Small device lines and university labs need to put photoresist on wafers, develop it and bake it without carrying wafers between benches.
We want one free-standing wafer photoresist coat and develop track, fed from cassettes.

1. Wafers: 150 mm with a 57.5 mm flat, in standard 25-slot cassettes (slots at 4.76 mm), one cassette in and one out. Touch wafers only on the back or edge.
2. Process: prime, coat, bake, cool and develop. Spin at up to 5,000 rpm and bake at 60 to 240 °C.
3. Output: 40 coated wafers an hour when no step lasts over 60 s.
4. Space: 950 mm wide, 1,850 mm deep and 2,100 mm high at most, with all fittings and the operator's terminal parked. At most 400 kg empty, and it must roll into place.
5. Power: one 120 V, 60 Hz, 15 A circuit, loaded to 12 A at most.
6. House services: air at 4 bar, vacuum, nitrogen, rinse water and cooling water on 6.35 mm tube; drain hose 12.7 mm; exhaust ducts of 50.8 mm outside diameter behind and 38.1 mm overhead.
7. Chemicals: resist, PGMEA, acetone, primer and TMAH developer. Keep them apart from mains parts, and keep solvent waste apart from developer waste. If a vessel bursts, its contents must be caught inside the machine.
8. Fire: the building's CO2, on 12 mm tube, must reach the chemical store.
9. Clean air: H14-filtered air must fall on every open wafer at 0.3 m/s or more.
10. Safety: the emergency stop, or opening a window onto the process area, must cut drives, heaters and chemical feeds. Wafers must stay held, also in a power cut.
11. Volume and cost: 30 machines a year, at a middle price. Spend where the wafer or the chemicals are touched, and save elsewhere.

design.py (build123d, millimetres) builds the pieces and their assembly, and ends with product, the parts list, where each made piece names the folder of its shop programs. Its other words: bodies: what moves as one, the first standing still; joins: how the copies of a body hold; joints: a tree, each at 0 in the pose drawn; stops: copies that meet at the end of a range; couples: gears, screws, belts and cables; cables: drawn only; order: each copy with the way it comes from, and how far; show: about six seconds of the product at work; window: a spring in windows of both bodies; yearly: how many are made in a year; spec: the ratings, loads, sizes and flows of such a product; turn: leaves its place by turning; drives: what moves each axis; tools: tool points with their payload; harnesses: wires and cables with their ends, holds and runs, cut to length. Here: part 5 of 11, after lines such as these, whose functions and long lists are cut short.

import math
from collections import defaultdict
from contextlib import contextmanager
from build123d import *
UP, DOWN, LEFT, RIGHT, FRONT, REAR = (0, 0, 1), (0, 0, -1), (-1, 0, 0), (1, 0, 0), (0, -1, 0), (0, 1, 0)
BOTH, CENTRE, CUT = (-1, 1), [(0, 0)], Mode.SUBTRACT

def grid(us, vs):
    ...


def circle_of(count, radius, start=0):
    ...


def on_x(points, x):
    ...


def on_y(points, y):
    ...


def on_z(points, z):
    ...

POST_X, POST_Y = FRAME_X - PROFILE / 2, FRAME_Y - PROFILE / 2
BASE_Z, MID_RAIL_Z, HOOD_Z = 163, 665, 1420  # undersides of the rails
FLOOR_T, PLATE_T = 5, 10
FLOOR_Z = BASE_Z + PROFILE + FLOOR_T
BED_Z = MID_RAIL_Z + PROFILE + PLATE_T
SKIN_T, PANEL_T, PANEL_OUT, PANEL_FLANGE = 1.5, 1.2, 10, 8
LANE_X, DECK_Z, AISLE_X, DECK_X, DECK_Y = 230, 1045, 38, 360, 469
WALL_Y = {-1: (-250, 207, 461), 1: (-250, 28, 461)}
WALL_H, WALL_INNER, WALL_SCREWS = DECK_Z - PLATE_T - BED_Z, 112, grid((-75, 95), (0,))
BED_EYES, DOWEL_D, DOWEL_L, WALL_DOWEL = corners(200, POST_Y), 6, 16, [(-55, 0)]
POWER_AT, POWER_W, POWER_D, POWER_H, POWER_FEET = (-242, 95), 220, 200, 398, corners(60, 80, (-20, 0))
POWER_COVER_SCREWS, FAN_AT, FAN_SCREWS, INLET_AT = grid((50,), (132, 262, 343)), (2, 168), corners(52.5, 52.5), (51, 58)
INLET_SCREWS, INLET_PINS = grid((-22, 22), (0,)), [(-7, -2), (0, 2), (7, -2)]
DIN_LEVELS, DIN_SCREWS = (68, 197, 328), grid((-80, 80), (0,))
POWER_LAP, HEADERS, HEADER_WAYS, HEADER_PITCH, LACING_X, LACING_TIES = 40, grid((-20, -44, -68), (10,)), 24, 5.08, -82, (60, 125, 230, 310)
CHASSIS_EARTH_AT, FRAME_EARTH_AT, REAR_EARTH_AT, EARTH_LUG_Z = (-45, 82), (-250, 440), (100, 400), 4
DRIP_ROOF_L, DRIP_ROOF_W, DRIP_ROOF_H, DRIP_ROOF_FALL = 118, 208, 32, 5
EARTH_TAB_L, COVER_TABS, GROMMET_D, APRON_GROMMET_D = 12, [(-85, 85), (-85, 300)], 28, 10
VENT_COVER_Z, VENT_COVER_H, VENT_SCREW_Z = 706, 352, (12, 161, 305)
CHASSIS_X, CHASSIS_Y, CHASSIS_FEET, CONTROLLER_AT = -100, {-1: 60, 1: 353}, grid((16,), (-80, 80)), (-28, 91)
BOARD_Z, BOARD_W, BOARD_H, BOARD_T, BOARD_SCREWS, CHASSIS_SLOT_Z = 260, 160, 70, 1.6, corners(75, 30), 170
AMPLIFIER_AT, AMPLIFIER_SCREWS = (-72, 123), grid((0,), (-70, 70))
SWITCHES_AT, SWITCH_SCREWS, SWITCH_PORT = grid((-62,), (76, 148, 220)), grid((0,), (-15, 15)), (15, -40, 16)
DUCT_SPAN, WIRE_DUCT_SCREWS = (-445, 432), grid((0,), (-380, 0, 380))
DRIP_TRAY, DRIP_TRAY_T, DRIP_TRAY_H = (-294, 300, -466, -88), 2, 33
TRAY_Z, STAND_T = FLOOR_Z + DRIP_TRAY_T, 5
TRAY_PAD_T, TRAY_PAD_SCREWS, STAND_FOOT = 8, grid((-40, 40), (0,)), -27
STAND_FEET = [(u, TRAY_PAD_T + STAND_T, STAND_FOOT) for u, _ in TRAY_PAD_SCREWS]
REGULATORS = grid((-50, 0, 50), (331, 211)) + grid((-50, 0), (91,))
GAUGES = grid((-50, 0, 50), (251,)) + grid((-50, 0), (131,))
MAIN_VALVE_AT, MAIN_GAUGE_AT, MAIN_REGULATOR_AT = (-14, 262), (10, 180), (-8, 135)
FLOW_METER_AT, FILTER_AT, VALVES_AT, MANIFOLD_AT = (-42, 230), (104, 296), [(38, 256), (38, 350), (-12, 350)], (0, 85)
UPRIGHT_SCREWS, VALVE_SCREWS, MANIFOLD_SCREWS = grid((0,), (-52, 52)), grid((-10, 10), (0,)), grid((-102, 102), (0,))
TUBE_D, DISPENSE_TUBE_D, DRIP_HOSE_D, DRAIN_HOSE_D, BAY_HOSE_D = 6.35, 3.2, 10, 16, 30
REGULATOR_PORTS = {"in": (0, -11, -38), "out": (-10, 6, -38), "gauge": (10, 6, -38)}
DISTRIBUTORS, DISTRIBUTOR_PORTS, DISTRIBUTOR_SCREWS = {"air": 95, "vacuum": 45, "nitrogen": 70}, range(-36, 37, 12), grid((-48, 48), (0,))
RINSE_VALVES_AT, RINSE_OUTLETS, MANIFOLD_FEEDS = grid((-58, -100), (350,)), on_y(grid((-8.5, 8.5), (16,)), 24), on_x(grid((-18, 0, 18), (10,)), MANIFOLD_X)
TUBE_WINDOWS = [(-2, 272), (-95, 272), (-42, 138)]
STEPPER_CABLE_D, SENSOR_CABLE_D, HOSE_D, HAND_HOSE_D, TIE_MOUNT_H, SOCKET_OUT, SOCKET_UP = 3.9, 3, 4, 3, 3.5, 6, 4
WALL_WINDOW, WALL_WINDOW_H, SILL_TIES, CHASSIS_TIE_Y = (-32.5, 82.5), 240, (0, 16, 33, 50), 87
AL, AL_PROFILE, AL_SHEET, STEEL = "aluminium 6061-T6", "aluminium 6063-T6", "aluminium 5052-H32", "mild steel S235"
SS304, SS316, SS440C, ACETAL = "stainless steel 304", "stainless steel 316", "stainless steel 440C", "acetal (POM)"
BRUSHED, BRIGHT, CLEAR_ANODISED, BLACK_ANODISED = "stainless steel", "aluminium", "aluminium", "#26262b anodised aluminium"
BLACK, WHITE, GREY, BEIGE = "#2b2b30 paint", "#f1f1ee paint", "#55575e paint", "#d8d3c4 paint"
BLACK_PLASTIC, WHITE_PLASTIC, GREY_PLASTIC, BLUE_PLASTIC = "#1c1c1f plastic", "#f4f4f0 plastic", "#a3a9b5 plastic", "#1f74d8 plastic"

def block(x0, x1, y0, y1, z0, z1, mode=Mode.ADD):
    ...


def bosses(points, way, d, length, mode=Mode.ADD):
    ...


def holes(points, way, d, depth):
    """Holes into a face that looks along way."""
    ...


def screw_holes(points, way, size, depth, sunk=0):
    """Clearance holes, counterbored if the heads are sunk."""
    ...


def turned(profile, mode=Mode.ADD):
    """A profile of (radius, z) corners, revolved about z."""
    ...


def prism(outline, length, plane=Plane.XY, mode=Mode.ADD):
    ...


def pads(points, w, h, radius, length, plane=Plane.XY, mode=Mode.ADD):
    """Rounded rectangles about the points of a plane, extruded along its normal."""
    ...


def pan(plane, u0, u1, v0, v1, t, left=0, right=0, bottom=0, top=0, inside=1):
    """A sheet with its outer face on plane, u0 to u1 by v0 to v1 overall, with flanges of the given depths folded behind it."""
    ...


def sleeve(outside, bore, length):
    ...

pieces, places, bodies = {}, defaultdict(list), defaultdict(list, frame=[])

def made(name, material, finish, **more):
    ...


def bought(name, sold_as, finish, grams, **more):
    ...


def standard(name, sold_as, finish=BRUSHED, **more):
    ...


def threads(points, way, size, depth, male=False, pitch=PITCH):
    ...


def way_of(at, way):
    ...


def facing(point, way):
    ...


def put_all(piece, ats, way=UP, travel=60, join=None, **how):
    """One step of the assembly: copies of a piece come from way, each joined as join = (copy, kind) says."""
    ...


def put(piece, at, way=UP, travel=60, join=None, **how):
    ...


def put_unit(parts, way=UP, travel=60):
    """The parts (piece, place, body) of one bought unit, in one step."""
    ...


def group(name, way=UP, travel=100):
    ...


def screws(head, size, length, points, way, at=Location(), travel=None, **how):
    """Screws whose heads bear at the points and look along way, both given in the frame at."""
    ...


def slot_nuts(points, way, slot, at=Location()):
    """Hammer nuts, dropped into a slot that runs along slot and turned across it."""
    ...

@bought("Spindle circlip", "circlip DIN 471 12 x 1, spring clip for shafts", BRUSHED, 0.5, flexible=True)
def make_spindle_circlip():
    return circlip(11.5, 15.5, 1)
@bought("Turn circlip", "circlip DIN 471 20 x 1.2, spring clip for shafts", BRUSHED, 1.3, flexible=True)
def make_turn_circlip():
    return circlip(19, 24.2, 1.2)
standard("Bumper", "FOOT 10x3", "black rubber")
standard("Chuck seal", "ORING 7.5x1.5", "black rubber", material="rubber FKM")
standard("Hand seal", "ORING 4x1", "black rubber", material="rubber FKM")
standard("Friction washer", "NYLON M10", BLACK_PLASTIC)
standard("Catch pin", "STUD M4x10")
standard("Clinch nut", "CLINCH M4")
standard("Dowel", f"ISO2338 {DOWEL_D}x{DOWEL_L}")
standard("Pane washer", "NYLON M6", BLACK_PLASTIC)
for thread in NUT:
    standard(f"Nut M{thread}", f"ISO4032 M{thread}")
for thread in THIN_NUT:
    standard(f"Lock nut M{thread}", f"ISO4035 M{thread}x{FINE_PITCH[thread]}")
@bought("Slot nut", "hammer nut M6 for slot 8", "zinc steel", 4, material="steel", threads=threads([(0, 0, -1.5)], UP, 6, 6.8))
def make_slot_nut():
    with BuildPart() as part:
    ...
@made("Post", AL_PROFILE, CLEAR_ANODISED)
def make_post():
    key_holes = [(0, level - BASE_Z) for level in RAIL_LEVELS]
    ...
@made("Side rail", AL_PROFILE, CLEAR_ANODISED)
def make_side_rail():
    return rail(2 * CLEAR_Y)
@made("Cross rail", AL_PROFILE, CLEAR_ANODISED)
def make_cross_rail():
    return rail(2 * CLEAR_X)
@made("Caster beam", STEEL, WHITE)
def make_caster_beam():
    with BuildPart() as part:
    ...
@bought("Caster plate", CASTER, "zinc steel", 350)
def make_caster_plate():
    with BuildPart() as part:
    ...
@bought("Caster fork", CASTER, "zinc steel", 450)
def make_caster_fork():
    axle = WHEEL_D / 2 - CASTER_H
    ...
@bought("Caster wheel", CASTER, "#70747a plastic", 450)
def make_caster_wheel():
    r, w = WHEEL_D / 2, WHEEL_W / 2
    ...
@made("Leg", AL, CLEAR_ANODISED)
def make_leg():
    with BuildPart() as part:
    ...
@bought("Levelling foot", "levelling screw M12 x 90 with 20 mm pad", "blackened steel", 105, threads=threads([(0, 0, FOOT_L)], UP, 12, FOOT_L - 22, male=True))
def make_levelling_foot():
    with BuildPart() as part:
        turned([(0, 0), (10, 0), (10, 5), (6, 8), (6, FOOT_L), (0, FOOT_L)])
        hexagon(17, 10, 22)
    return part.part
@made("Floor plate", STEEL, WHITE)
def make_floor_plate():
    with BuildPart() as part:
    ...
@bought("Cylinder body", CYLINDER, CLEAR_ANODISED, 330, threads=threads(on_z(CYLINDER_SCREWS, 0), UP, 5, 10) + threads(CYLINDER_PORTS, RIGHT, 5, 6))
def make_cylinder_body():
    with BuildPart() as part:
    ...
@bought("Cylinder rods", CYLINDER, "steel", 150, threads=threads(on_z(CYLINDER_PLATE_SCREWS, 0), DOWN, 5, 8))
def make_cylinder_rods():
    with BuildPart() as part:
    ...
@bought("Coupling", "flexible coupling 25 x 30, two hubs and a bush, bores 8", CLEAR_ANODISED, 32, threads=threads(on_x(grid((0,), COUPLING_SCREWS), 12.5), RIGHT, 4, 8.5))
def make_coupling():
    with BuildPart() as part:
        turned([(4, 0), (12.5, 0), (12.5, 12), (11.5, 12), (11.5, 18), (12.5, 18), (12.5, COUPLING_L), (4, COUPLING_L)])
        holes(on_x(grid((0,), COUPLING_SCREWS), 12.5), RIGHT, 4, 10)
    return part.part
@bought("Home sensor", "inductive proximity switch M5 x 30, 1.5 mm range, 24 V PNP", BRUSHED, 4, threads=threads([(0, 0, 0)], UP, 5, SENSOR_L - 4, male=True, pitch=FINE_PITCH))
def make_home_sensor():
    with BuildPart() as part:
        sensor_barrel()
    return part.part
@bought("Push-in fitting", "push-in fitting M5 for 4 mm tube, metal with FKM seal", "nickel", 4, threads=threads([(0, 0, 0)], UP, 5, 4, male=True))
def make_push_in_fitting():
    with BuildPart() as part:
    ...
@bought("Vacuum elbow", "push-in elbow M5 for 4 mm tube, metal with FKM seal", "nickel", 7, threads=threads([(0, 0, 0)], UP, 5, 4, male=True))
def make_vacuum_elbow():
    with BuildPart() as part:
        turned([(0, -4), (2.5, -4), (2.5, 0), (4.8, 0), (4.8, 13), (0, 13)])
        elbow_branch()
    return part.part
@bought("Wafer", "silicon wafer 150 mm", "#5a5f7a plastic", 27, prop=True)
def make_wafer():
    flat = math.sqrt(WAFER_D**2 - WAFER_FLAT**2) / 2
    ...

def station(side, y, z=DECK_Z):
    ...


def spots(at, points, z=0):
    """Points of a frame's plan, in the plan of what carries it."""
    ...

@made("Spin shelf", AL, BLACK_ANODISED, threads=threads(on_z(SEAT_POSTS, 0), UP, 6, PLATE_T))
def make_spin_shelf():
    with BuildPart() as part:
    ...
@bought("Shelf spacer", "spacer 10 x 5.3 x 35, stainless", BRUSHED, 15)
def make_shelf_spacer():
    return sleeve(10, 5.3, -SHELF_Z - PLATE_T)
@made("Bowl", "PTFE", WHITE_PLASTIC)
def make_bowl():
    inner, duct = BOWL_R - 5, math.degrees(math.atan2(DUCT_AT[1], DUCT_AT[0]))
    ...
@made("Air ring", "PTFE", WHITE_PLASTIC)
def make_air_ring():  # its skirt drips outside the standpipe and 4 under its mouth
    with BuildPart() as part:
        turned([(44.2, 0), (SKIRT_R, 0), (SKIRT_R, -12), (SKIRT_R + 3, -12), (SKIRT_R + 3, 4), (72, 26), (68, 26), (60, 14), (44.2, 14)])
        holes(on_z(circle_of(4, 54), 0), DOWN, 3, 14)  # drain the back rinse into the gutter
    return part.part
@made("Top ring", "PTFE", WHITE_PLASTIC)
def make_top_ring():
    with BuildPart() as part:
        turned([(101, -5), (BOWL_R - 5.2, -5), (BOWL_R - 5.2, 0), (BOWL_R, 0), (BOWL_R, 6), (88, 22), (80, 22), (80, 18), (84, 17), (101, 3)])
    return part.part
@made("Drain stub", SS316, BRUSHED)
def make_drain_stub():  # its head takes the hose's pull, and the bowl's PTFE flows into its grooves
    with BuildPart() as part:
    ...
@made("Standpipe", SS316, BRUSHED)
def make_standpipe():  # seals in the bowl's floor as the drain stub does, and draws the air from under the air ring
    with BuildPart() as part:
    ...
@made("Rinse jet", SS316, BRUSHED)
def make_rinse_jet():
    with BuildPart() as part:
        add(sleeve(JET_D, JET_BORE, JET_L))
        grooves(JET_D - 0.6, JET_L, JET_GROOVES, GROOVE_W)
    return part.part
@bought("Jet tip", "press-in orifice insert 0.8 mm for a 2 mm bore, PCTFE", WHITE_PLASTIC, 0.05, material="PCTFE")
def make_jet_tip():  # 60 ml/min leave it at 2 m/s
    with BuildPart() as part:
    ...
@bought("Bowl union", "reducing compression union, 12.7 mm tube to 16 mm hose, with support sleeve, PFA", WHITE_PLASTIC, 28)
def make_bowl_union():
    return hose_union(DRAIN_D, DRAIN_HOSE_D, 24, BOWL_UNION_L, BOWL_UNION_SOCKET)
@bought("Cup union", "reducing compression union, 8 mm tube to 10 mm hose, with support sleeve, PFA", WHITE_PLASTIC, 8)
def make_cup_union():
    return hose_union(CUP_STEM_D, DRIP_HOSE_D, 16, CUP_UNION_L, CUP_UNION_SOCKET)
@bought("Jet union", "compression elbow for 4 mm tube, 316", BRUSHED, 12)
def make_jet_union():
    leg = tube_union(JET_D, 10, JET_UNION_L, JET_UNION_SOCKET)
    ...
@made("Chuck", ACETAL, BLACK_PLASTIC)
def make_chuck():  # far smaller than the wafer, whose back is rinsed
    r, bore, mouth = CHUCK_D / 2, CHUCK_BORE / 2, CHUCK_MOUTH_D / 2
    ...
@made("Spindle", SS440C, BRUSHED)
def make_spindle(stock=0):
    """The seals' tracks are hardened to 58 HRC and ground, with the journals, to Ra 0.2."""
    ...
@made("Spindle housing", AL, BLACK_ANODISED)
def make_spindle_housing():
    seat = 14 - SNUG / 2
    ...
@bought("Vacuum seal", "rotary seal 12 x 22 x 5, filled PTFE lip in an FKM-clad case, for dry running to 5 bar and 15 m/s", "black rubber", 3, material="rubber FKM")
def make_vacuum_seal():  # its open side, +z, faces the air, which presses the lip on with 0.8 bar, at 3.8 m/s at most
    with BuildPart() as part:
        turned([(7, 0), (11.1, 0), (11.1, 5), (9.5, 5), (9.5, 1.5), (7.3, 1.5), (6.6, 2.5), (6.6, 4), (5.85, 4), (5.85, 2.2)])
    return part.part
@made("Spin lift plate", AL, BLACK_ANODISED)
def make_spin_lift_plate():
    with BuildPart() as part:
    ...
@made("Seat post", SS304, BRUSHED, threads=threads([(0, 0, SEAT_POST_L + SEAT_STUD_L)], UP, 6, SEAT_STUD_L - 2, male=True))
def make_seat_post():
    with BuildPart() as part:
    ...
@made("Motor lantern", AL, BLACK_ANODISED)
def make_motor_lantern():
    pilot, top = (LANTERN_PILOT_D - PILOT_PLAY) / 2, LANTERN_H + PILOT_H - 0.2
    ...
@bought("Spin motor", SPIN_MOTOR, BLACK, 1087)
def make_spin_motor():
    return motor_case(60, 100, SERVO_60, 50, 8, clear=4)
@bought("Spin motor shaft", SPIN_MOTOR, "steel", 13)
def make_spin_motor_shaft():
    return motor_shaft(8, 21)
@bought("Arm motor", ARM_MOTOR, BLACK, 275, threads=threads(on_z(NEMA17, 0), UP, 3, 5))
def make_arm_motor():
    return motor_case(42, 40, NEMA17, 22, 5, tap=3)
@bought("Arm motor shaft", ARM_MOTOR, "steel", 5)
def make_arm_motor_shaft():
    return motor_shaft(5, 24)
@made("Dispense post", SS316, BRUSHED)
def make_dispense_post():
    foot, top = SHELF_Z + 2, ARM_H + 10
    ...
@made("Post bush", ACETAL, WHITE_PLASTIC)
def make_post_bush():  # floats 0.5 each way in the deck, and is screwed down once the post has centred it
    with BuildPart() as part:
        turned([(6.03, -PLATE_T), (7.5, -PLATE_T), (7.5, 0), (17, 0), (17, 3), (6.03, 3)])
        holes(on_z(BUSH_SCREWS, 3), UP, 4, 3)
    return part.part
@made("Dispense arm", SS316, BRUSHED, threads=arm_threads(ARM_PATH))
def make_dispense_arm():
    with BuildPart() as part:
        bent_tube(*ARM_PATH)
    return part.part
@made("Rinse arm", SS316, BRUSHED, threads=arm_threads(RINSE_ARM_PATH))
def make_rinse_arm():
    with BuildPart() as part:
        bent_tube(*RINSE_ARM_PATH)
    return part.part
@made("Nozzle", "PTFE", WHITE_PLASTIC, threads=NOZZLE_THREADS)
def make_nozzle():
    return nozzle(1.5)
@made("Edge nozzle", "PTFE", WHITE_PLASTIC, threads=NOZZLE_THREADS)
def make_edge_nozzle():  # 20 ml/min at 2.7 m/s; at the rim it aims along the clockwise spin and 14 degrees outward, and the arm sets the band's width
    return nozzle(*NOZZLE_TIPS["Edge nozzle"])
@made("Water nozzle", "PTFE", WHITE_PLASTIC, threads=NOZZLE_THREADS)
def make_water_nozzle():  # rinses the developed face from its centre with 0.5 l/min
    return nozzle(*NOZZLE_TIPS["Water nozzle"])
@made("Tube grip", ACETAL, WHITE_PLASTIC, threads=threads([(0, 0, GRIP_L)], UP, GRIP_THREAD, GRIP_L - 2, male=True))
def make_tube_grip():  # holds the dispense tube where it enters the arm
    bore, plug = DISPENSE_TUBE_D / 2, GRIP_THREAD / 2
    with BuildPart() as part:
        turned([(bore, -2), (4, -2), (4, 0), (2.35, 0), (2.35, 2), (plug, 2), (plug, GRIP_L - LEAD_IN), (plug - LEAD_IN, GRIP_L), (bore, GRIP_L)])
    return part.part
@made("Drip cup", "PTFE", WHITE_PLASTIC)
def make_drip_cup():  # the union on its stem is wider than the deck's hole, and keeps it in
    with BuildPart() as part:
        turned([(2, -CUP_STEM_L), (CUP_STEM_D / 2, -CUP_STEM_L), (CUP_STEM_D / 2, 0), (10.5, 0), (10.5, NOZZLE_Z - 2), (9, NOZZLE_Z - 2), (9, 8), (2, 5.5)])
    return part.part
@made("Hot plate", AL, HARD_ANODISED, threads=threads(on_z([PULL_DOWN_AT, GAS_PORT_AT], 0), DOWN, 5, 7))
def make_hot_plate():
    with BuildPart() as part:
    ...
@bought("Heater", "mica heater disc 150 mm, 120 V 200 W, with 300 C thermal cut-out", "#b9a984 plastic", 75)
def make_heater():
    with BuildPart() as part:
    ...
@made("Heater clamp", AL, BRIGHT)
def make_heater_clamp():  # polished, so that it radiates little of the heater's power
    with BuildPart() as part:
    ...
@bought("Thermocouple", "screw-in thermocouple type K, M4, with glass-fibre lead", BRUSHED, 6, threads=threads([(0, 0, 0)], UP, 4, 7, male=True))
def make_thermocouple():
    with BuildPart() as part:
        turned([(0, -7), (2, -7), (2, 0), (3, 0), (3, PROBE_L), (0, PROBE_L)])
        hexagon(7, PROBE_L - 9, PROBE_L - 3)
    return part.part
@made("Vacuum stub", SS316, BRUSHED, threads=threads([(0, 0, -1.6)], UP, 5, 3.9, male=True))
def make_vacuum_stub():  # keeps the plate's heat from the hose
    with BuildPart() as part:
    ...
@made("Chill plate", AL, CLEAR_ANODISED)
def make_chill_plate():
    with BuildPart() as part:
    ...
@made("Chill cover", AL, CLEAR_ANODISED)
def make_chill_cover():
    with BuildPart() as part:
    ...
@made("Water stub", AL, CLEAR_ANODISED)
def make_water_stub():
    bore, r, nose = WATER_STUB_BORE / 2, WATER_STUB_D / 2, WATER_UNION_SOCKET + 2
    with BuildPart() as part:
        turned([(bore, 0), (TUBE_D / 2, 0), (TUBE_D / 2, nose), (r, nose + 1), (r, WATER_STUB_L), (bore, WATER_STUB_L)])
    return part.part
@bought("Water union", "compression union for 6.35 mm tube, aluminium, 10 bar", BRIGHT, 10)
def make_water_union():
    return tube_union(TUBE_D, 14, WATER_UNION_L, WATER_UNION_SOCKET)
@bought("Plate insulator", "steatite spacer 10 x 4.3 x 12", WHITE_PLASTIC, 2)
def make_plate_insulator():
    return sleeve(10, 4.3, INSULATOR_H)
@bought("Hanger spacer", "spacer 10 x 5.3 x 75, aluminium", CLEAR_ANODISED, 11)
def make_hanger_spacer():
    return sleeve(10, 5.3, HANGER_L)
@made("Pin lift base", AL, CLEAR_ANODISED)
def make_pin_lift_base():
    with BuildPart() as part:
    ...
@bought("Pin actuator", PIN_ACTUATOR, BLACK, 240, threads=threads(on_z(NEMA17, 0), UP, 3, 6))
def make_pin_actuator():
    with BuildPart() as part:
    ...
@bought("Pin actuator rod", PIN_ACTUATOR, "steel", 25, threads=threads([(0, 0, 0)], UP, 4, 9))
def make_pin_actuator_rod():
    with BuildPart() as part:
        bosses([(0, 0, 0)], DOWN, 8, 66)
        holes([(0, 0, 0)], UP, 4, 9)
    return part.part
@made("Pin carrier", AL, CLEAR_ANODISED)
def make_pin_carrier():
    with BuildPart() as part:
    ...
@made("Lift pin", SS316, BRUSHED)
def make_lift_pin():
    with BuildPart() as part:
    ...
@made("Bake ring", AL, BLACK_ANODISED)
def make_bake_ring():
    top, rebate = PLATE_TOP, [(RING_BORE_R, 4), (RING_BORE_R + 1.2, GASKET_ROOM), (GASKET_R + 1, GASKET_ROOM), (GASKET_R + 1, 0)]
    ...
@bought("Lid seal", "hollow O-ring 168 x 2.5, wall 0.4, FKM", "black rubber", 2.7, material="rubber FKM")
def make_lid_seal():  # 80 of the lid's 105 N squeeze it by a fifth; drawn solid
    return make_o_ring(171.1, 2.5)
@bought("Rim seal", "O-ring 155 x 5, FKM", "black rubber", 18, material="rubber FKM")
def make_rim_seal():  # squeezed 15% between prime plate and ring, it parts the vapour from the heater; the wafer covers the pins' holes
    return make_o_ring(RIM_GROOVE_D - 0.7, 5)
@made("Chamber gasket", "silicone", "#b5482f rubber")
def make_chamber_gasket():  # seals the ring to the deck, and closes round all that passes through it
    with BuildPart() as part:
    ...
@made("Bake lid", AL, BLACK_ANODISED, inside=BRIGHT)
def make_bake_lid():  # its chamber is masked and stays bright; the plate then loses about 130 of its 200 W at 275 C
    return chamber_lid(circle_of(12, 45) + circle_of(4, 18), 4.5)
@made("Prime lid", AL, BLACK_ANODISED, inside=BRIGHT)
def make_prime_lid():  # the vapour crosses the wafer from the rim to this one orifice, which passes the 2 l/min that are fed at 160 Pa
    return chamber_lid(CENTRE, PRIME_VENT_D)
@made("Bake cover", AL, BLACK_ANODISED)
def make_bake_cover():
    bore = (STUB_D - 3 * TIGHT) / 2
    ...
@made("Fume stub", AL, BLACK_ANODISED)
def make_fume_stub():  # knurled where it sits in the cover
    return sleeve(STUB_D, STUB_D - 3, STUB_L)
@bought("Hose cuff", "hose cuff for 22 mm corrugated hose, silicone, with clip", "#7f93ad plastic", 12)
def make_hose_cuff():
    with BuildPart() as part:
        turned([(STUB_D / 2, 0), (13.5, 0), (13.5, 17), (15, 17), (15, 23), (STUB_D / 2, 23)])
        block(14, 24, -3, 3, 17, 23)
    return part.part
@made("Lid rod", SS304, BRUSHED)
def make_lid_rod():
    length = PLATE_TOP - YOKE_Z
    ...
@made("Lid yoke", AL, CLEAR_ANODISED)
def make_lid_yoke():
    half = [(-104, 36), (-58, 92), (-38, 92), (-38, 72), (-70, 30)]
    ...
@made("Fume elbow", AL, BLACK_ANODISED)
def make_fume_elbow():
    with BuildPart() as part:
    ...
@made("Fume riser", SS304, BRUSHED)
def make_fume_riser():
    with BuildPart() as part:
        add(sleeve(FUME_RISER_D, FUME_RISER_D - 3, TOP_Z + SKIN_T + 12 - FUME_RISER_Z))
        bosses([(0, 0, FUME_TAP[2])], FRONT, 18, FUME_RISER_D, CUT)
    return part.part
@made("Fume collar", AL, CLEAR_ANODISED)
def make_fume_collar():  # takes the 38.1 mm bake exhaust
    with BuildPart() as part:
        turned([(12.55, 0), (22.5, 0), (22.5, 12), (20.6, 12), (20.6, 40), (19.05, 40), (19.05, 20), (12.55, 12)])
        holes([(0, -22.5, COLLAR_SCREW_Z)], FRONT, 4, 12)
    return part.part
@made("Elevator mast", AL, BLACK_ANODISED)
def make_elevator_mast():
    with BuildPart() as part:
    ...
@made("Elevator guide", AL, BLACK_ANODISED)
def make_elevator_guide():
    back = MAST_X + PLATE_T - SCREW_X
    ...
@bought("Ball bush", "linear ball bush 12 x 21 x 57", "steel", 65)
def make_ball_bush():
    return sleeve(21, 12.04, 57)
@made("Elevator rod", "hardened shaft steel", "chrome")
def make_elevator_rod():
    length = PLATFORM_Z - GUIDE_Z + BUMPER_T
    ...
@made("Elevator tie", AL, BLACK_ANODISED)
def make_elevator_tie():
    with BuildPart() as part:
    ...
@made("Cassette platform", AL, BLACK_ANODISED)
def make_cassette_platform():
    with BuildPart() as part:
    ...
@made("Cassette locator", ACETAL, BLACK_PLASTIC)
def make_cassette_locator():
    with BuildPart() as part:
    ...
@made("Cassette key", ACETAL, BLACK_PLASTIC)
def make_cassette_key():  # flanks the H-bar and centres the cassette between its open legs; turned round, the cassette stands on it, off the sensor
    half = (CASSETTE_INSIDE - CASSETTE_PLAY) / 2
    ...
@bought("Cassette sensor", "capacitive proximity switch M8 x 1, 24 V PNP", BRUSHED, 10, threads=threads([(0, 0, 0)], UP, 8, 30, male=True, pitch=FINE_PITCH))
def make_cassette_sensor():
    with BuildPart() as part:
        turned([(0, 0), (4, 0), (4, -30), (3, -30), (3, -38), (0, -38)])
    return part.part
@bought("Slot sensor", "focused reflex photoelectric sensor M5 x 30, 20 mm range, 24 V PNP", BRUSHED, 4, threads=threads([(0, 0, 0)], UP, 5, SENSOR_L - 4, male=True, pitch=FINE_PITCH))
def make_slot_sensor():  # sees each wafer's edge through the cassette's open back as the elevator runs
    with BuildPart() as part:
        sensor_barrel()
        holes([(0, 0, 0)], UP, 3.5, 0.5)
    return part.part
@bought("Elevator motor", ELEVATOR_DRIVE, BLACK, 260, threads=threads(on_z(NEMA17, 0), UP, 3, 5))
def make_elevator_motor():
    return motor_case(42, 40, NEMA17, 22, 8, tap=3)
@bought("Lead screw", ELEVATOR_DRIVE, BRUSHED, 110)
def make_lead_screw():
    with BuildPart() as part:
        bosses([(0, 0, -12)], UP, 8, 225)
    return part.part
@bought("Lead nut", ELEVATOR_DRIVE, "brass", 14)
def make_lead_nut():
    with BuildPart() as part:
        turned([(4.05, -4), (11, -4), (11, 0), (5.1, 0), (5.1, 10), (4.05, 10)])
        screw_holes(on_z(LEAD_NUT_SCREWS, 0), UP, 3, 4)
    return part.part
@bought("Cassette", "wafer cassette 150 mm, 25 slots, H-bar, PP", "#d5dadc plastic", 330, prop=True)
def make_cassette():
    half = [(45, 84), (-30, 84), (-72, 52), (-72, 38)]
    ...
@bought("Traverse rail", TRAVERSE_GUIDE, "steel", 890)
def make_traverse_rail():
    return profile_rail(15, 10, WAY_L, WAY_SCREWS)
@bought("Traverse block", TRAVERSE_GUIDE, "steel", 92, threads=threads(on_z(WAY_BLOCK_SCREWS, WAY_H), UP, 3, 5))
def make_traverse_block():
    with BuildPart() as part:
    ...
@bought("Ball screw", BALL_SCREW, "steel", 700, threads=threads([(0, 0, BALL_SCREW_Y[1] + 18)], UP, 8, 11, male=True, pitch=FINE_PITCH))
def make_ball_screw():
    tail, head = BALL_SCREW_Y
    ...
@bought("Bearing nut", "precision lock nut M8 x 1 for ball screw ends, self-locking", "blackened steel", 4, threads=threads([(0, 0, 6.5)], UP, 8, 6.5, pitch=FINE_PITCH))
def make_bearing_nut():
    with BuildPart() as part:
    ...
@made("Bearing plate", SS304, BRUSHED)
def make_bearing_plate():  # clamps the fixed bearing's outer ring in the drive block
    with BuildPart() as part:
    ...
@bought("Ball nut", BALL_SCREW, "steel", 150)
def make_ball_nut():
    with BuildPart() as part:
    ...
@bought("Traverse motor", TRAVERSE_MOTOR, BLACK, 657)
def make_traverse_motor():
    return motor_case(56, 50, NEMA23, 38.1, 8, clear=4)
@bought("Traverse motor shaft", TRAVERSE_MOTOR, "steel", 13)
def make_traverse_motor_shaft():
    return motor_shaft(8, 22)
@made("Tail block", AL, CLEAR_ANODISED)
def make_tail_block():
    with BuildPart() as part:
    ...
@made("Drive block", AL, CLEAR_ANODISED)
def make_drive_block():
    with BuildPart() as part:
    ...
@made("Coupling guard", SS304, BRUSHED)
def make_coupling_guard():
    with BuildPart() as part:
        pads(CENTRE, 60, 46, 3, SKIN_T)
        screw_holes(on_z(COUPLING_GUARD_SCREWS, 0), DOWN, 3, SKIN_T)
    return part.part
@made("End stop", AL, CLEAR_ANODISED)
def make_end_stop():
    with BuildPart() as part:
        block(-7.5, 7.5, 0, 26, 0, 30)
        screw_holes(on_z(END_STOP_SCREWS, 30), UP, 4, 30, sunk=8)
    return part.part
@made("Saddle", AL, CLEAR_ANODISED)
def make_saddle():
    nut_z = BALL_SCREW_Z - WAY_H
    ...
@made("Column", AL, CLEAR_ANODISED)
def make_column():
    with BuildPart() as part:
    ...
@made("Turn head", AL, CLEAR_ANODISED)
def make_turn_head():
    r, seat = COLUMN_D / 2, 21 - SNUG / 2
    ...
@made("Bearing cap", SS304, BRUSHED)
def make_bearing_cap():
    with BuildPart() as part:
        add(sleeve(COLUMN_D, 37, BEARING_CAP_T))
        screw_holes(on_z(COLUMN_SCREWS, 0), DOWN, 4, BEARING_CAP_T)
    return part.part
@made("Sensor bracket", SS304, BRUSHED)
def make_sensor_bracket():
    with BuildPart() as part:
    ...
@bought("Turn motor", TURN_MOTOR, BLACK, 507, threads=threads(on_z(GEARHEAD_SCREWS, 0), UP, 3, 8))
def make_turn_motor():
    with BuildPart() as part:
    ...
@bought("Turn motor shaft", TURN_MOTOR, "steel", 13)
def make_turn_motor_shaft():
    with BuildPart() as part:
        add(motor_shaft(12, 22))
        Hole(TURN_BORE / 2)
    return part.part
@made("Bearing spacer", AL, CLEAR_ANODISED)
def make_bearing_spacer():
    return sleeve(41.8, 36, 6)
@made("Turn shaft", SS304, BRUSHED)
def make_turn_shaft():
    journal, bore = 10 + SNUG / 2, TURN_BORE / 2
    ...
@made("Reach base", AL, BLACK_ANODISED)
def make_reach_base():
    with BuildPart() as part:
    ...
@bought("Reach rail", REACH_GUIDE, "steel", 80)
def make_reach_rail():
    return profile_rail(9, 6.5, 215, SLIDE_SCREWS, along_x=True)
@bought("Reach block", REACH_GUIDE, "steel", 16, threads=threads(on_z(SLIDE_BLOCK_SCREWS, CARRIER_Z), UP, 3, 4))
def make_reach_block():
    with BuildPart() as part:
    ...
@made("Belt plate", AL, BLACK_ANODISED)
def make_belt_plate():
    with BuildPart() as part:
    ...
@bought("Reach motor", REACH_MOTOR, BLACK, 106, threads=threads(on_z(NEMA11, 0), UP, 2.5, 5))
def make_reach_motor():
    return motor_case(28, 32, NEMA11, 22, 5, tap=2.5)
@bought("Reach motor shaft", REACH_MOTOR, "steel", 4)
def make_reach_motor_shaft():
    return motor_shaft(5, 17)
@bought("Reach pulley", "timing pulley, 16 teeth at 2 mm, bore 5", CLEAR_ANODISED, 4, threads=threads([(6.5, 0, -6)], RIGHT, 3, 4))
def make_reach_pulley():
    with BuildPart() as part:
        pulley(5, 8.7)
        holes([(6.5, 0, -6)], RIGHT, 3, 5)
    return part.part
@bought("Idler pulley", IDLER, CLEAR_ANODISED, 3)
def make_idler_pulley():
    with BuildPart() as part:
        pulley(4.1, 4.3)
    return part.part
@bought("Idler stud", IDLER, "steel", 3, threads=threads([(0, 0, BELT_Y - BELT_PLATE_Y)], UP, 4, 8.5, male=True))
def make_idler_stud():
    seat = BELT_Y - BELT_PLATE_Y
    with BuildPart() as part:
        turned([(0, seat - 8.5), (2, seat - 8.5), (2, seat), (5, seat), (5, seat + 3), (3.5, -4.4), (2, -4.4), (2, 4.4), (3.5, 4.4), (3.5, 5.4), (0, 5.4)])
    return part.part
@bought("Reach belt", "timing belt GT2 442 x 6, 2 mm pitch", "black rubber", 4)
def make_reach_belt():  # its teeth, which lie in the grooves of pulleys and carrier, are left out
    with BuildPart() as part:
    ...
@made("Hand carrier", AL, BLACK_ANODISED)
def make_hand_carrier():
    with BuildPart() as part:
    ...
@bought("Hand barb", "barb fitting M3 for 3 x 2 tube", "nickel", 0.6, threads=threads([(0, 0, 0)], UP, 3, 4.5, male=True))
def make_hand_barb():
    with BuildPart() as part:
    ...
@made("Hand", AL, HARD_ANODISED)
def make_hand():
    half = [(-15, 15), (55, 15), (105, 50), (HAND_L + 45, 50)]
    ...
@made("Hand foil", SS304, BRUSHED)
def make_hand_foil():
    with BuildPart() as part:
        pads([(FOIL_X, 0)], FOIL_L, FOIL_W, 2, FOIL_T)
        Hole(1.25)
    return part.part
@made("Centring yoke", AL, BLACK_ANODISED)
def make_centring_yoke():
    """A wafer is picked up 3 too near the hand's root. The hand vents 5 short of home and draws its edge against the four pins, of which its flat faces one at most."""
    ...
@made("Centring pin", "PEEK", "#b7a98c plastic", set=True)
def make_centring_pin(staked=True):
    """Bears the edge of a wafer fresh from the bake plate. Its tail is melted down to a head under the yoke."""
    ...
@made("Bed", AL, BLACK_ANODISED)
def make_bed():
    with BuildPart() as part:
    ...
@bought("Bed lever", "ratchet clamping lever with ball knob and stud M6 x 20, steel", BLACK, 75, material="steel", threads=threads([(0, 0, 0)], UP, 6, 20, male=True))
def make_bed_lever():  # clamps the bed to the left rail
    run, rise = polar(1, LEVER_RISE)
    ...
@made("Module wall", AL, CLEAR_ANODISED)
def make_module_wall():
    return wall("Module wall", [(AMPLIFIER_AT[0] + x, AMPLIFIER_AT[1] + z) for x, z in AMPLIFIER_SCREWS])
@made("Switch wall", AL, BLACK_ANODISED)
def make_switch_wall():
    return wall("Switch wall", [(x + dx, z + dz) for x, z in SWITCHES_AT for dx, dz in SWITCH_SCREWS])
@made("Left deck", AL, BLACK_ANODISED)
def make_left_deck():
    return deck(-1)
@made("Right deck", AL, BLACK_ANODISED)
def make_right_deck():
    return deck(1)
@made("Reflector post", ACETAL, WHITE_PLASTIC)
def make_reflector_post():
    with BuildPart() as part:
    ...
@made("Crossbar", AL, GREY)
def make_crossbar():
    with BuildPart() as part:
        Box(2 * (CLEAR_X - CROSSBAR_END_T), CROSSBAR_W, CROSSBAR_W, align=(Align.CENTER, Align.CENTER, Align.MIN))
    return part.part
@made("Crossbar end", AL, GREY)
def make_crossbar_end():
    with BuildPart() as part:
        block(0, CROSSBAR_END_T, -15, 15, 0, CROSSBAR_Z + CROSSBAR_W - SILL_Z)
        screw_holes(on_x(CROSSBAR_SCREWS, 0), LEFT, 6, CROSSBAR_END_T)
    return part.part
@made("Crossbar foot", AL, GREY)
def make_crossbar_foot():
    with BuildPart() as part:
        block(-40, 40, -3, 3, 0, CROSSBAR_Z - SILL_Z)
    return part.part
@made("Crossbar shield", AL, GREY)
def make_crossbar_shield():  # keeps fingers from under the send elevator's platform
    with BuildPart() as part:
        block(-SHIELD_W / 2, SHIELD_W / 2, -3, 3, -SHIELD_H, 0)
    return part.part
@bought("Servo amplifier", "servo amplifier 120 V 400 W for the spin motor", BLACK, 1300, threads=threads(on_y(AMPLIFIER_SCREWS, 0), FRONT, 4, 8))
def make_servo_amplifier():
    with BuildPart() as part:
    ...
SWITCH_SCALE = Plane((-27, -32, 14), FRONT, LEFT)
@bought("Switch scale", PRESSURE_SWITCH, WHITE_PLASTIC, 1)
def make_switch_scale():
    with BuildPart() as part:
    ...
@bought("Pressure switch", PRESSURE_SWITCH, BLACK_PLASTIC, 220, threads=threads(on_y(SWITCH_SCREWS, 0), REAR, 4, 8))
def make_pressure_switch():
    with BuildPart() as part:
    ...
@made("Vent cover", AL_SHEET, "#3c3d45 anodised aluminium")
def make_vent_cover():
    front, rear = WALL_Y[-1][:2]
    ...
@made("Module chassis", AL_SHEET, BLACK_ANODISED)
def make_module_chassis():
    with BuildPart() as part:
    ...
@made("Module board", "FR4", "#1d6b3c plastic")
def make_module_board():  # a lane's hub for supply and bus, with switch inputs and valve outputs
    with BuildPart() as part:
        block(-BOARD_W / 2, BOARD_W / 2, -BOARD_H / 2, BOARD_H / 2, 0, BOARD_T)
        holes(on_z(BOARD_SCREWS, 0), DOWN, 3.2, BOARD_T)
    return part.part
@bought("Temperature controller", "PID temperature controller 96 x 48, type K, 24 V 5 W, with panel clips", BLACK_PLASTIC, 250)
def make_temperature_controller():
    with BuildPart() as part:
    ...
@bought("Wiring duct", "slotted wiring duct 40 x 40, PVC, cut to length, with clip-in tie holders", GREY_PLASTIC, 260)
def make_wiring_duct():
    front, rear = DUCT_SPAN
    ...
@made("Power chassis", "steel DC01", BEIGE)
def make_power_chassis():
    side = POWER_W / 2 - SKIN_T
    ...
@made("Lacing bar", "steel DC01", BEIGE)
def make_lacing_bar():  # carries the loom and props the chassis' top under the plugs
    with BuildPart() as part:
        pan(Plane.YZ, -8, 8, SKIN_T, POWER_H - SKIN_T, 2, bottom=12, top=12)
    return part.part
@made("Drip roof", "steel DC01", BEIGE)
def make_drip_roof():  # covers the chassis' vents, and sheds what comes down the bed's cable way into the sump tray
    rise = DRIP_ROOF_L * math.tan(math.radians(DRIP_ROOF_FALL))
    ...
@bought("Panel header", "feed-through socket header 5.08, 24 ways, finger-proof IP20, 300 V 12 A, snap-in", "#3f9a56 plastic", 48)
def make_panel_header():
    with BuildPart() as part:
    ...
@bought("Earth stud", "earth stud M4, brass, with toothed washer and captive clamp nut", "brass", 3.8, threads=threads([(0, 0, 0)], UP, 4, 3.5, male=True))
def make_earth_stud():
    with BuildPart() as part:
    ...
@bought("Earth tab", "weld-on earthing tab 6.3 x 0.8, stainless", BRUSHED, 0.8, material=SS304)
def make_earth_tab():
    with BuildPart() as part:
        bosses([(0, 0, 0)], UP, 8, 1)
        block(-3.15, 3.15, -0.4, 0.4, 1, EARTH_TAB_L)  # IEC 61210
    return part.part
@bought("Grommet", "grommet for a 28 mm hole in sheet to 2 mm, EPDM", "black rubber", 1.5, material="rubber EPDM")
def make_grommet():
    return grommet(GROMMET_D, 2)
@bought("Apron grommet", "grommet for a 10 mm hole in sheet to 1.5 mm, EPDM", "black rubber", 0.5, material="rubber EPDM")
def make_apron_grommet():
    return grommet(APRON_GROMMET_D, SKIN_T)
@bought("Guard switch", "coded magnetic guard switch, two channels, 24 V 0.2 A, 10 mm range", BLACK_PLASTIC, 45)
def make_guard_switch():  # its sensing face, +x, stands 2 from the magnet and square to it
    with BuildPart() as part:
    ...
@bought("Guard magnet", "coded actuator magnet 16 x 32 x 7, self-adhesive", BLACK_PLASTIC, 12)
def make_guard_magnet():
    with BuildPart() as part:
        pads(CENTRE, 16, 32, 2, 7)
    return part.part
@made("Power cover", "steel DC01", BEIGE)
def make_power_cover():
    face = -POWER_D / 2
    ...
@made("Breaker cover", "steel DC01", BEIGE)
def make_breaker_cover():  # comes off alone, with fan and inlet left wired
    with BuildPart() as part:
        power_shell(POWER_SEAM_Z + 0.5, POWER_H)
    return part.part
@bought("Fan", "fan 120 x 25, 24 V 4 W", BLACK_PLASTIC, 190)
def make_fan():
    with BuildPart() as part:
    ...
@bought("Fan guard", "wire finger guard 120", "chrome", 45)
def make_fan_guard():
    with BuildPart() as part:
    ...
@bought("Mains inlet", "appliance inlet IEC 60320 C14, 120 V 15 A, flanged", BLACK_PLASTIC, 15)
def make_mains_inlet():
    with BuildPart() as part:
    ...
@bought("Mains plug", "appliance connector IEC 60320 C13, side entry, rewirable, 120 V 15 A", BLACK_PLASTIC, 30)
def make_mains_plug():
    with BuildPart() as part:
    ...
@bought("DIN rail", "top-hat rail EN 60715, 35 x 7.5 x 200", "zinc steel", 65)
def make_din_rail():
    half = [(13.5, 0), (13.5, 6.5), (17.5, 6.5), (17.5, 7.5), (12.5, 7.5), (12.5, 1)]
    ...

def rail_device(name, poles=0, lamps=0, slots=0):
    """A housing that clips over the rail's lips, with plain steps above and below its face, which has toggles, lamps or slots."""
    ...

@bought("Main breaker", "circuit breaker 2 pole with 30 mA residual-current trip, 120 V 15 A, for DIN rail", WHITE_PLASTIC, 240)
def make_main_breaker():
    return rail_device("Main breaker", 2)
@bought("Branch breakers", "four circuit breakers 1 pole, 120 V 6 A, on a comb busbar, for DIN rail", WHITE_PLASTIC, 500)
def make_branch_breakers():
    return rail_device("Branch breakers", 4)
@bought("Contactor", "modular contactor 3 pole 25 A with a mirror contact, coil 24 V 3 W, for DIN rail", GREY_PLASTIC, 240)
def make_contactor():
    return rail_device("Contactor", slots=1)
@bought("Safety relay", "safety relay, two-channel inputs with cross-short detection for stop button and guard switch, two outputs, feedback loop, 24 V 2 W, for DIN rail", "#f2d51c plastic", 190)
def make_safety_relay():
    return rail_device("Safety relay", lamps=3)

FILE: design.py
@bought("Power supply", "power supply 120 V to 24 V 20 A, 480 W, for DIN rail", CLEAR_ANODISED, 1200)
def make_power_supply():
    return rail_device("Power supply", lamps=1, slots=8)


@bought("Fuse module", "electronic fuse 24 V, four channels: one of 8 A and three of 2 A, for DIN rail", GREY_PLASTIC, 70)
def make_fuse_module():
    return rail_device("Fuse module", lamps=2)


@bought("Controller", "machine controller with I/O, watchdog relay, three RS-485 ports and RS-232, 24 V 15 W, for DIN rail", GREY_PLASTIC, 550)
def make_controller():
    return rail_device("Controller", lamps=12, slots=4)


@bought("Heater relay", "solid-state relay 120 V 10 A with heat sink, input 24 V, for DIN rail", BLACK_PLASTIC, 180)
def make_heater_relay():
    return rail_device("Heater relay", lamps=1, slots=3)


@bought("Terminal row", "distribution terminal blocks 4 mm2, bridged in groups, for DIN rail", GREY_PLASTIC, 130)
def make_terminal_row():
    return rail_device("Terminal row", slots=10)


# What sits on each rail from the bottom up: its name in the circuit, the piece, and its place along the rail
DIN_ROWS = (
    (("mains row", "Terminal row", -67), ("left relay", "Heater relay", -22), ("right relay", "Heater relay", 2), ("fuses", "Fuse module", 24), ("24 V row", "Terminal row", 67)),
    (("supply", "Power supply", -65), ("controller", "Controller", 38)),
    (("main", "Main breaker", -82), ("branches", "Branch breakers", -29), ("contactor 1", "Contactor", 24), ("contactor 2", "Contactor", 59.5), ("safety", "Safety relay", 88.5)),
)


def bolts_with_nuts(length, points, head_z, nut_z, at):
    screws("Button", 4, length, on_z(points, head_z), UP, at)
    put_all("Nut M4", [at * facing(point, DOWN) for point in on_z(points, nut_z)], way_of(at, DOWN), 20)


def fit_power_unit():
    at, devices = Pos(*POWER_AT, FLOOR_Z), {}
    looking_out = lambda x, y, z: at * Location(Plane((x, y, z), FRONT, LEFT))
    with group("power chassis", RIGHT, 720):
        chassis = put("Power chassis", at)
        put("Lacing bar", at * Pos(LACING_X, 0), LEFT, join=(chassis, "weld"))
        put("Drip roof", at * Pos(0, 0, POWER_H) * Rot(0, DRIP_ROOF_FALL, 0) * Pos(0, 0, DRIP_ROOF_H), join=(chassis, "weld"))
        earth = at * facing((*CHASSIS_EARTH_AT, POWER_H - SKIN_T), DOWN)
        put("Clinch nut", at * Pos(*CHASSIS_EARTH_AT, POWER_H), UP, 20, (chassis, "press"))
        put("Earth stud", earth, DOWN, 10)
        for s in BOTH:
            put_all("Clinch nut", [at * facing(point, (0, -s, 0)) for point in on_y(POWER_COVER_SCREWS, s * (POWER_W / 2 - 2 * SKIN_T))], (0, -s, 0), 20, (chassis, "press"))
        for z, row in zip(DIN_LEVELS, DIN_ROWS):
            seat = looking_out(POWER_D / 2 - SKIN_T, 0, z)
            top_hat = put("DIN rail", seat, path=[(-90, 0, 0), (0, 220, 0)])
            bolts_with_nuts(8, DIN_SCREWS, 1, -SKIN_T, seat)
            for name, piece, u in sorted(row, key=lambda device: abs(device[2])):
                devices[name] = put(piece, seat * Pos(u, 0, 7.5), join=(top_hat, "snap"), path=[(-66, 0, 0), (0, -math.copysign(160, u), 0)])
        put_all("Panel header", [at * Pos(x, y, POWER_H) * Rot(0, 0, 90) for x, y in HEADERS], UP, 30, (chassis, "snap"))
    feet = screws("Button", 5, 8, on_z(POWER_FEET, SKIN_T), UP, at)
    tabs = [at * facing(point, RIGHT) for point in on_x(COVER_TABS, SKIN_T - POWER_D / 2)]
    with group("power cover", LEFT, 260):
        put("Earth tab", tabs[0], RIGHT, join=(put("Power cover", at), "weld"))
        fan, inlet = looking_out(-POWER_D / 2, *FAN_AT), looking_out(-POWER_D / 2, *INLET_AT)
        put("Fan", fan, LEFT)
        put("Fan guard", fan * Pos(0, 0, 25), LEFT)
        bolts_with_nuts(35, FAN_SCREWS, 26.6, -SKIN_T, fan)
        put("Mains inlet", inlet, LEFT)
        bolts_with_nuts(12, INLET_SCREWS, 3, -SKIN_T, inlet)
    with group("breaker cover", LEFT, 260):
        put("Earth tab", tabs[1], RIGHT, join=(put("Breaker cover", at), "weld"))
    for s in BOTH:
        screws("Button", 4, 8, on_y(POWER_COVER_SCREWS, s * POWER_W / 2), (0, s, 0), at)
    lay_power_loom(at, devices, feet[-1])


def fit_wall(at, side, n):
    """The middle wall of each lane carries the spin amplifier, and the left rear one the three pressure switches; a dowel in each end wall locates the deck."""
    if n == 1:
        amplifier = at * Pos(AMPLIFIER_AT[0], PLATE_T / 2, AMPLIFIER_AT[1])
        with group(f"amplifier wall {(side + 3) // 2}", UP, 350):
            put("Tie strip", at * Pos(0, 0, (WALL_H - WALL_WINDOW_H) / 2), UP, 20, (put("Module wall", at), "glue"))
            put("Servo amplifier", amplifier, way_of(at, REAR))
            screws("Button", 4, 16, on_y(AMPLIFIER_SCREWS, -PLATE_T), FRONT, amplifier)
    elif n == 2 and side < 0:
        with group("switch wall", UP, 350):
            plate = put("Switch wall", at)
            for x, z in SWITCHES_AT:
                switch = at * Pos(x, -PLATE_T / 2, z)
                put_unit([("Pressure switch", switch, "frame"), ("Switch scale", switch * Location(SWITCH_SCALE), "frame")], FRONT)
                screws("Button", 4, 16, on_y(SWITCH_SCREWS, PLATE_T / 2), REAR, at * Pos(x, 0, z))
    else:
        plate = put("Module wall", at, UP, 350)
    if n != 1:
        put("Dowel", at * Pos(*WALL_DOWEL[0], WALL_H - DOWEL_L / 2), join=(plate, "press"))
    screws("Cap", 5, 20, on_z(WALL_SCREWS, -PLATE_T), DOWN, at)


def fit_module_chassis(side):
    at = station(side, CHASSIS_Y[side], BED_Z) * Pos(CHASSIS_X, 0)
    back, out = at * Location(Plane((2, 0, BOARD_Z), FRONT, LEFT)), way_of(at, LEFT)
    with group(f"module chassis {(side + 3) // 2}", out, 150):
        chassis = put("Module chassis", at)
        put_all(standard("Standoff", "STANDOFF M3x8"), [back * Pos(u, v) for u, v in BOARD_SCREWS], way_of(at, RIGHT), join=(chassis, "press"))
        put("Module board", back * Pos(0, 0, 8), out)
        screws("Button", 3, 8, on_z(BOARD_SCREWS, 8 + BOARD_T), UP, back)
        put("Temperature controller", at * Pos(0, *CONTROLLER_AT), out, 110, (chassis, "snap"))
    screws("Button", 5, 10, on_z(CHASSIS_FEET, 2), UP, at)


def fit_wiring_duct():
    duct = Pos(-POST_X, 0, MID_RAIL_Z)
    slot_nuts(on_z(WIRE_DUCT_SCREWS, 0), DOWN, REAR, duct)
    put("Wiring duct", duct, LEFT)
    screws("Button", 6, 10, on_z(WIRE_DUCT_SCREWS, -1.5), DOWN, duct, 52)


def fit_vent_cover():
    put("Vent cover", Pos(-DECK_X, 0, VENT_COVER_Z), LEFT)
    screws("Button", 4, 8, on_x(grid(WALL_Y[-1][:2], [BED_Z + z for z in VENT_SCREW_Z]), -DECK_X - SKIN_T), LEFT)


# ---------------------------------------------------------------- Air, vacuum and liquids


def tray(x0, x1, y0, y1):  # the weld beads that close its corners are left out
    pan(Plane((0, 0, 0), RIGHT, DOWN), x0, x1, -y1, -y0, DRIP_TRAY_T, *[DRIP_TRAY_H] * 4)


@made("Drip tray", SS316, WHITE, inside=BRUSHED)
def make_drip_tray():  # coated outside only; nothing pierces it
    with BuildPart() as part:
        tray(*DRIP_TRAY)
    return part.part


@made("Tray pad", SS316, BRUSHED)
def make_tray_pad():  # takes the screws of a panel or of the pump, and keeps its foot out of a spill
    with BuildPart() as part:
        pads(CENTRE, 104, 26, 4, TRAY_PAD_T)
        holes(on_z(TRAY_PAD_SCREWS, 0), DOWN, 5, TRAY_PAD_T)
    return part.part


def stand(w, h):
    pan(Plane.XY, -w / 2, w / 2, TRAY_PAD_T, h, STAND_T, bottom=40, inside=1.5)
    screw_holes(STAND_FEET, REAR, 5, STAND_T)


@made("Regulator panel", AL_SHEET, BLACK_ANODISED)
def make_regulator_panel():
    with BuildPart() as part:
        stand(146, 365)
        holes(on_z(REGULATORS, 0), UP, 28.5, STAND_T)
        screw_holes(on_z(GAUGES, 0), UP, 10, STAND_T)
    return part.part


@made("Valve panel", AL_SHEET, BLACK_ANODISED)
def make_valve_panel():
    with BuildPart() as part:
        stand(114, 300)
        holes(on_z([MAIN_VALVE_AT, MAIN_REGULATOR_AT], 0), UP, 28.5, STAND_T)
        screw_holes([(*MAIN_GAUGE_AT, 0)], UP, 10, STAND_T)
        screw_holes([spot for v in DISTRIBUTORS.values() for spot in spots(Pos(0, v), DISTRIBUTOR_SCREWS)], UP, 4, STAND_T)
    return part.part


FLUID_UNITS = [("Flow meter", FLOW_METER_AT, UPRIGHT_SCREWS), ("Resist filter", FILTER_AT, UPRIGHT_SCREWS)]
FLUID_UNITS += [(valve, at, VALVE_SCREWS) for valve, points in (("Dispense valve", VALVES_AT[:2]), ("Primer valve", VALVES_AT[2:]), ("Rinse valve", RINSE_VALVES_AT)) for at in points]


@made("Fluid panel", AL_SHEET, BLACK_ANODISED)
def make_fluid_panel():
    with BuildPart() as part:
        stand(244, 390)
        pads(TUBE_WINDOWS, 34, 34, 8, -STAND_T, mode=CUT)
        screw_holes([spot for _, at, bolts in FLUID_UNITS for spot in spots(Pos(*at), bolts)] + spots(Pos(*MANIFOLD_AT), MANIFOLD_SCREWS), UP, 4, STAND_T)
        tie_holes("Fluid panel", UP, STAND_T)
    return part.part


def push_in(points, way, tube=TUBE_D):
    holes(points, way, tube + 0.1, 12)


def panel_valve(outlet=TUBE_D):
    pads(CENTRE, 40, 40, 5, -38)
    bosses([(0, 0, 0)], UP, 28, 14)
    push_in([REGULATOR_PORTS["in"]], DOWN)
    push_in([REGULATOR_PORTS["out"]], DOWN, outlet)


def panel_regulator(outlet=TUBE_D, own_gauge=False):  # its knob turns and locks; drawn as one piece
    tap = Vector(REGULATOR_PORTS["gauge"])
    with BuildPart() as part:
        panel_valve(outlet)
        turned([(0, 14), (11, 14), (11, 22), (13, 22), (13, 48), (11, 50), (0, 50)])
        holes(on_z(circle_of(8, 14.5), 50), UP, 5, 24)
        if own_gauge:  # shuts the gauge port, and is read through the left door
            bosses([tap], DOWN, 8, 8)
            bosses([tap + (-5, 0, -13)], RIGHT, 18, 11)
            holes([tap + (6, 0, -13)], RIGHT, 16, 1)
        else:
            push_in([tap], DOWN, HOSE_D)
    return part.part


REGULATOR_THREAD = threads([(0, 0, 14)], UP, 28, 14, male=True)


@bought("Regulator", "air regulator 0 to 7 bar, panel mount, push-in ports for 6.35 mm tube", BLACK_PLASTIC, 160, threads=REGULATOR_THREAD)
def make_regulator():
    return panel_regulator()


@bought("Pilot regulator", "air regulator 0 to 7 bar with a miniature gauge in its gauge port, panel mount, push-in ports for 6.35 mm tube", BLACK_PLASTIC, 170, threads=REGULATOR_THREAD)
def make_pilot_regulator():
    return panel_regulator(own_gauge=True)


@bought("Purge regulator", "precision gas regulator 0.05 to 2 bar, panel mount, push-in inlet for 6.35 and two outlets for 4 mm tube", BLACK_PLASTIC, 160, threads=REGULATOR_THREAD)
def make_purge_regulator():
    return panel_regulator(HOSE_D)

for name, like, duty in (
    ("Nitrogen regulator", "Regulator", "precision gas regulator 0.05 to 2 bar with reverse flow"),
    ("Resist regulator", "Pilot regulator", "precision gas regulator 0.02 to 0.4 bar with reverse flow and a miniature gauge in its gauge port"),
    ("Vacuum regulator", "Regulator", "vacuum regulator 0 to -100 kPa"),
):
    pieces[name] = {**pieces[like], "bought": f"{duty}, panel mount, push-in ports for 6.35 mm tube"}
# The copies that sit in the holes of the regulator panel, and last that of the valve panel
REGULATOR_COPIES = ["Purge regulator-1", "Nitrogen regulator-1", "Resist regulator-1", "Nitrogen regulator-2", "Pilot regulator-1", "Nitrogen regulator-3", "Regulator-1", "Vacuum regulator-1", "Regulator-2"]


@bought("Air shut-off", "shut-off and vent valve, panel mount, push-in ports for 6.35 mm tube", "#a8202c plastic", 150, threads=REGULATOR_THREAD)
def make_air_shut_off():  # its knob works the valve; drawn as one piece
    with BuildPart() as part:
        panel_valve()
        turned([(0, 14), (4, 14), (4, 24), (9, 26), (9, 32), (6, 35), (0, 35)])
    return part.part


@bought("Regulator nut", "panel nut M28 x 1.5", BLACK_PLASTIC, 4, threads=threads([(0, 0, 6)], UP, 28, 6))
def make_regulator_nut():
    return sleeve(35, 28, 6)


@bought("Panel nut", "panel nut M22 x 1.5", BLACK_PLASTIC, 3, threads=threads([(0, 0, 6)], UP, 22, 6))
def make_panel_nut():
    return sleeve(29, 22, 6)


GAUGE = "compound pressure gauge 42 mm, -1 to 5 bar, centre back, M10 stem"


@bought("Gauge", GAUGE, BLACK_PLASTIC, 60, threads=threads([(0, 0, 0)], UP, 10, 18, male=True))
def make_gauge():
    with BuildPart() as part:
        turned([(0, -6), (2, -6), (2, -18), (5, -18), (5, 0), (20, 0), (20, 22), (21, 22), (21, 30), (18, 30), (18, 29), (19, 29), (19, 27), (0, 27)])
    return part.part


@bought("Gauge dial", GAUGE, WHITE_PLASTIC, 5)
def make_gauge_dial():
    with BuildPart() as part:
        bosses([(0, 0, 0)], UP, 38, 2)
        with Locations((0, 0, 2)), PolarLocations(15, 11, -45, 270, endpoint=True):
            Box(4, 0.6, 0.6, mode=CUT)
        prism([(2, 1), (1, 2), (-10, -10)], 0.5, Plane.XY.offset(2))
    return part.part


@bought("Flow meter", "variable-area flow meter with needle valve, 0 to 1 l/min", "#9fb0c4 plastic", 190, threads=threads(on_z(UPRIGHT_SCREWS, 0), DOWN, 4, 8))
def make_flow_meter():
    with BuildPart() as part:
        pads(UPRIGHT_SCREWS, 34, 28, 2, 32)
        block(-14, 14, -40, 40, 0, 6)
        bosses([(0, -40, 18)], REAR, 20, 80)
        with Locations((0, 0, 28)), GridLocations(0, 6, 1, 11):
            Box(8, 0.6, 1.2, mode=CUT)
        bosses([(0, -52, 32)], UP, 14, 14)
        holes([(0, 66, 18)], REAR, TUBE_D + 0.1, 132)
        holes(on_z(UPRIGHT_SCREWS, 0), DOWN, 4, 8)
    return part.part
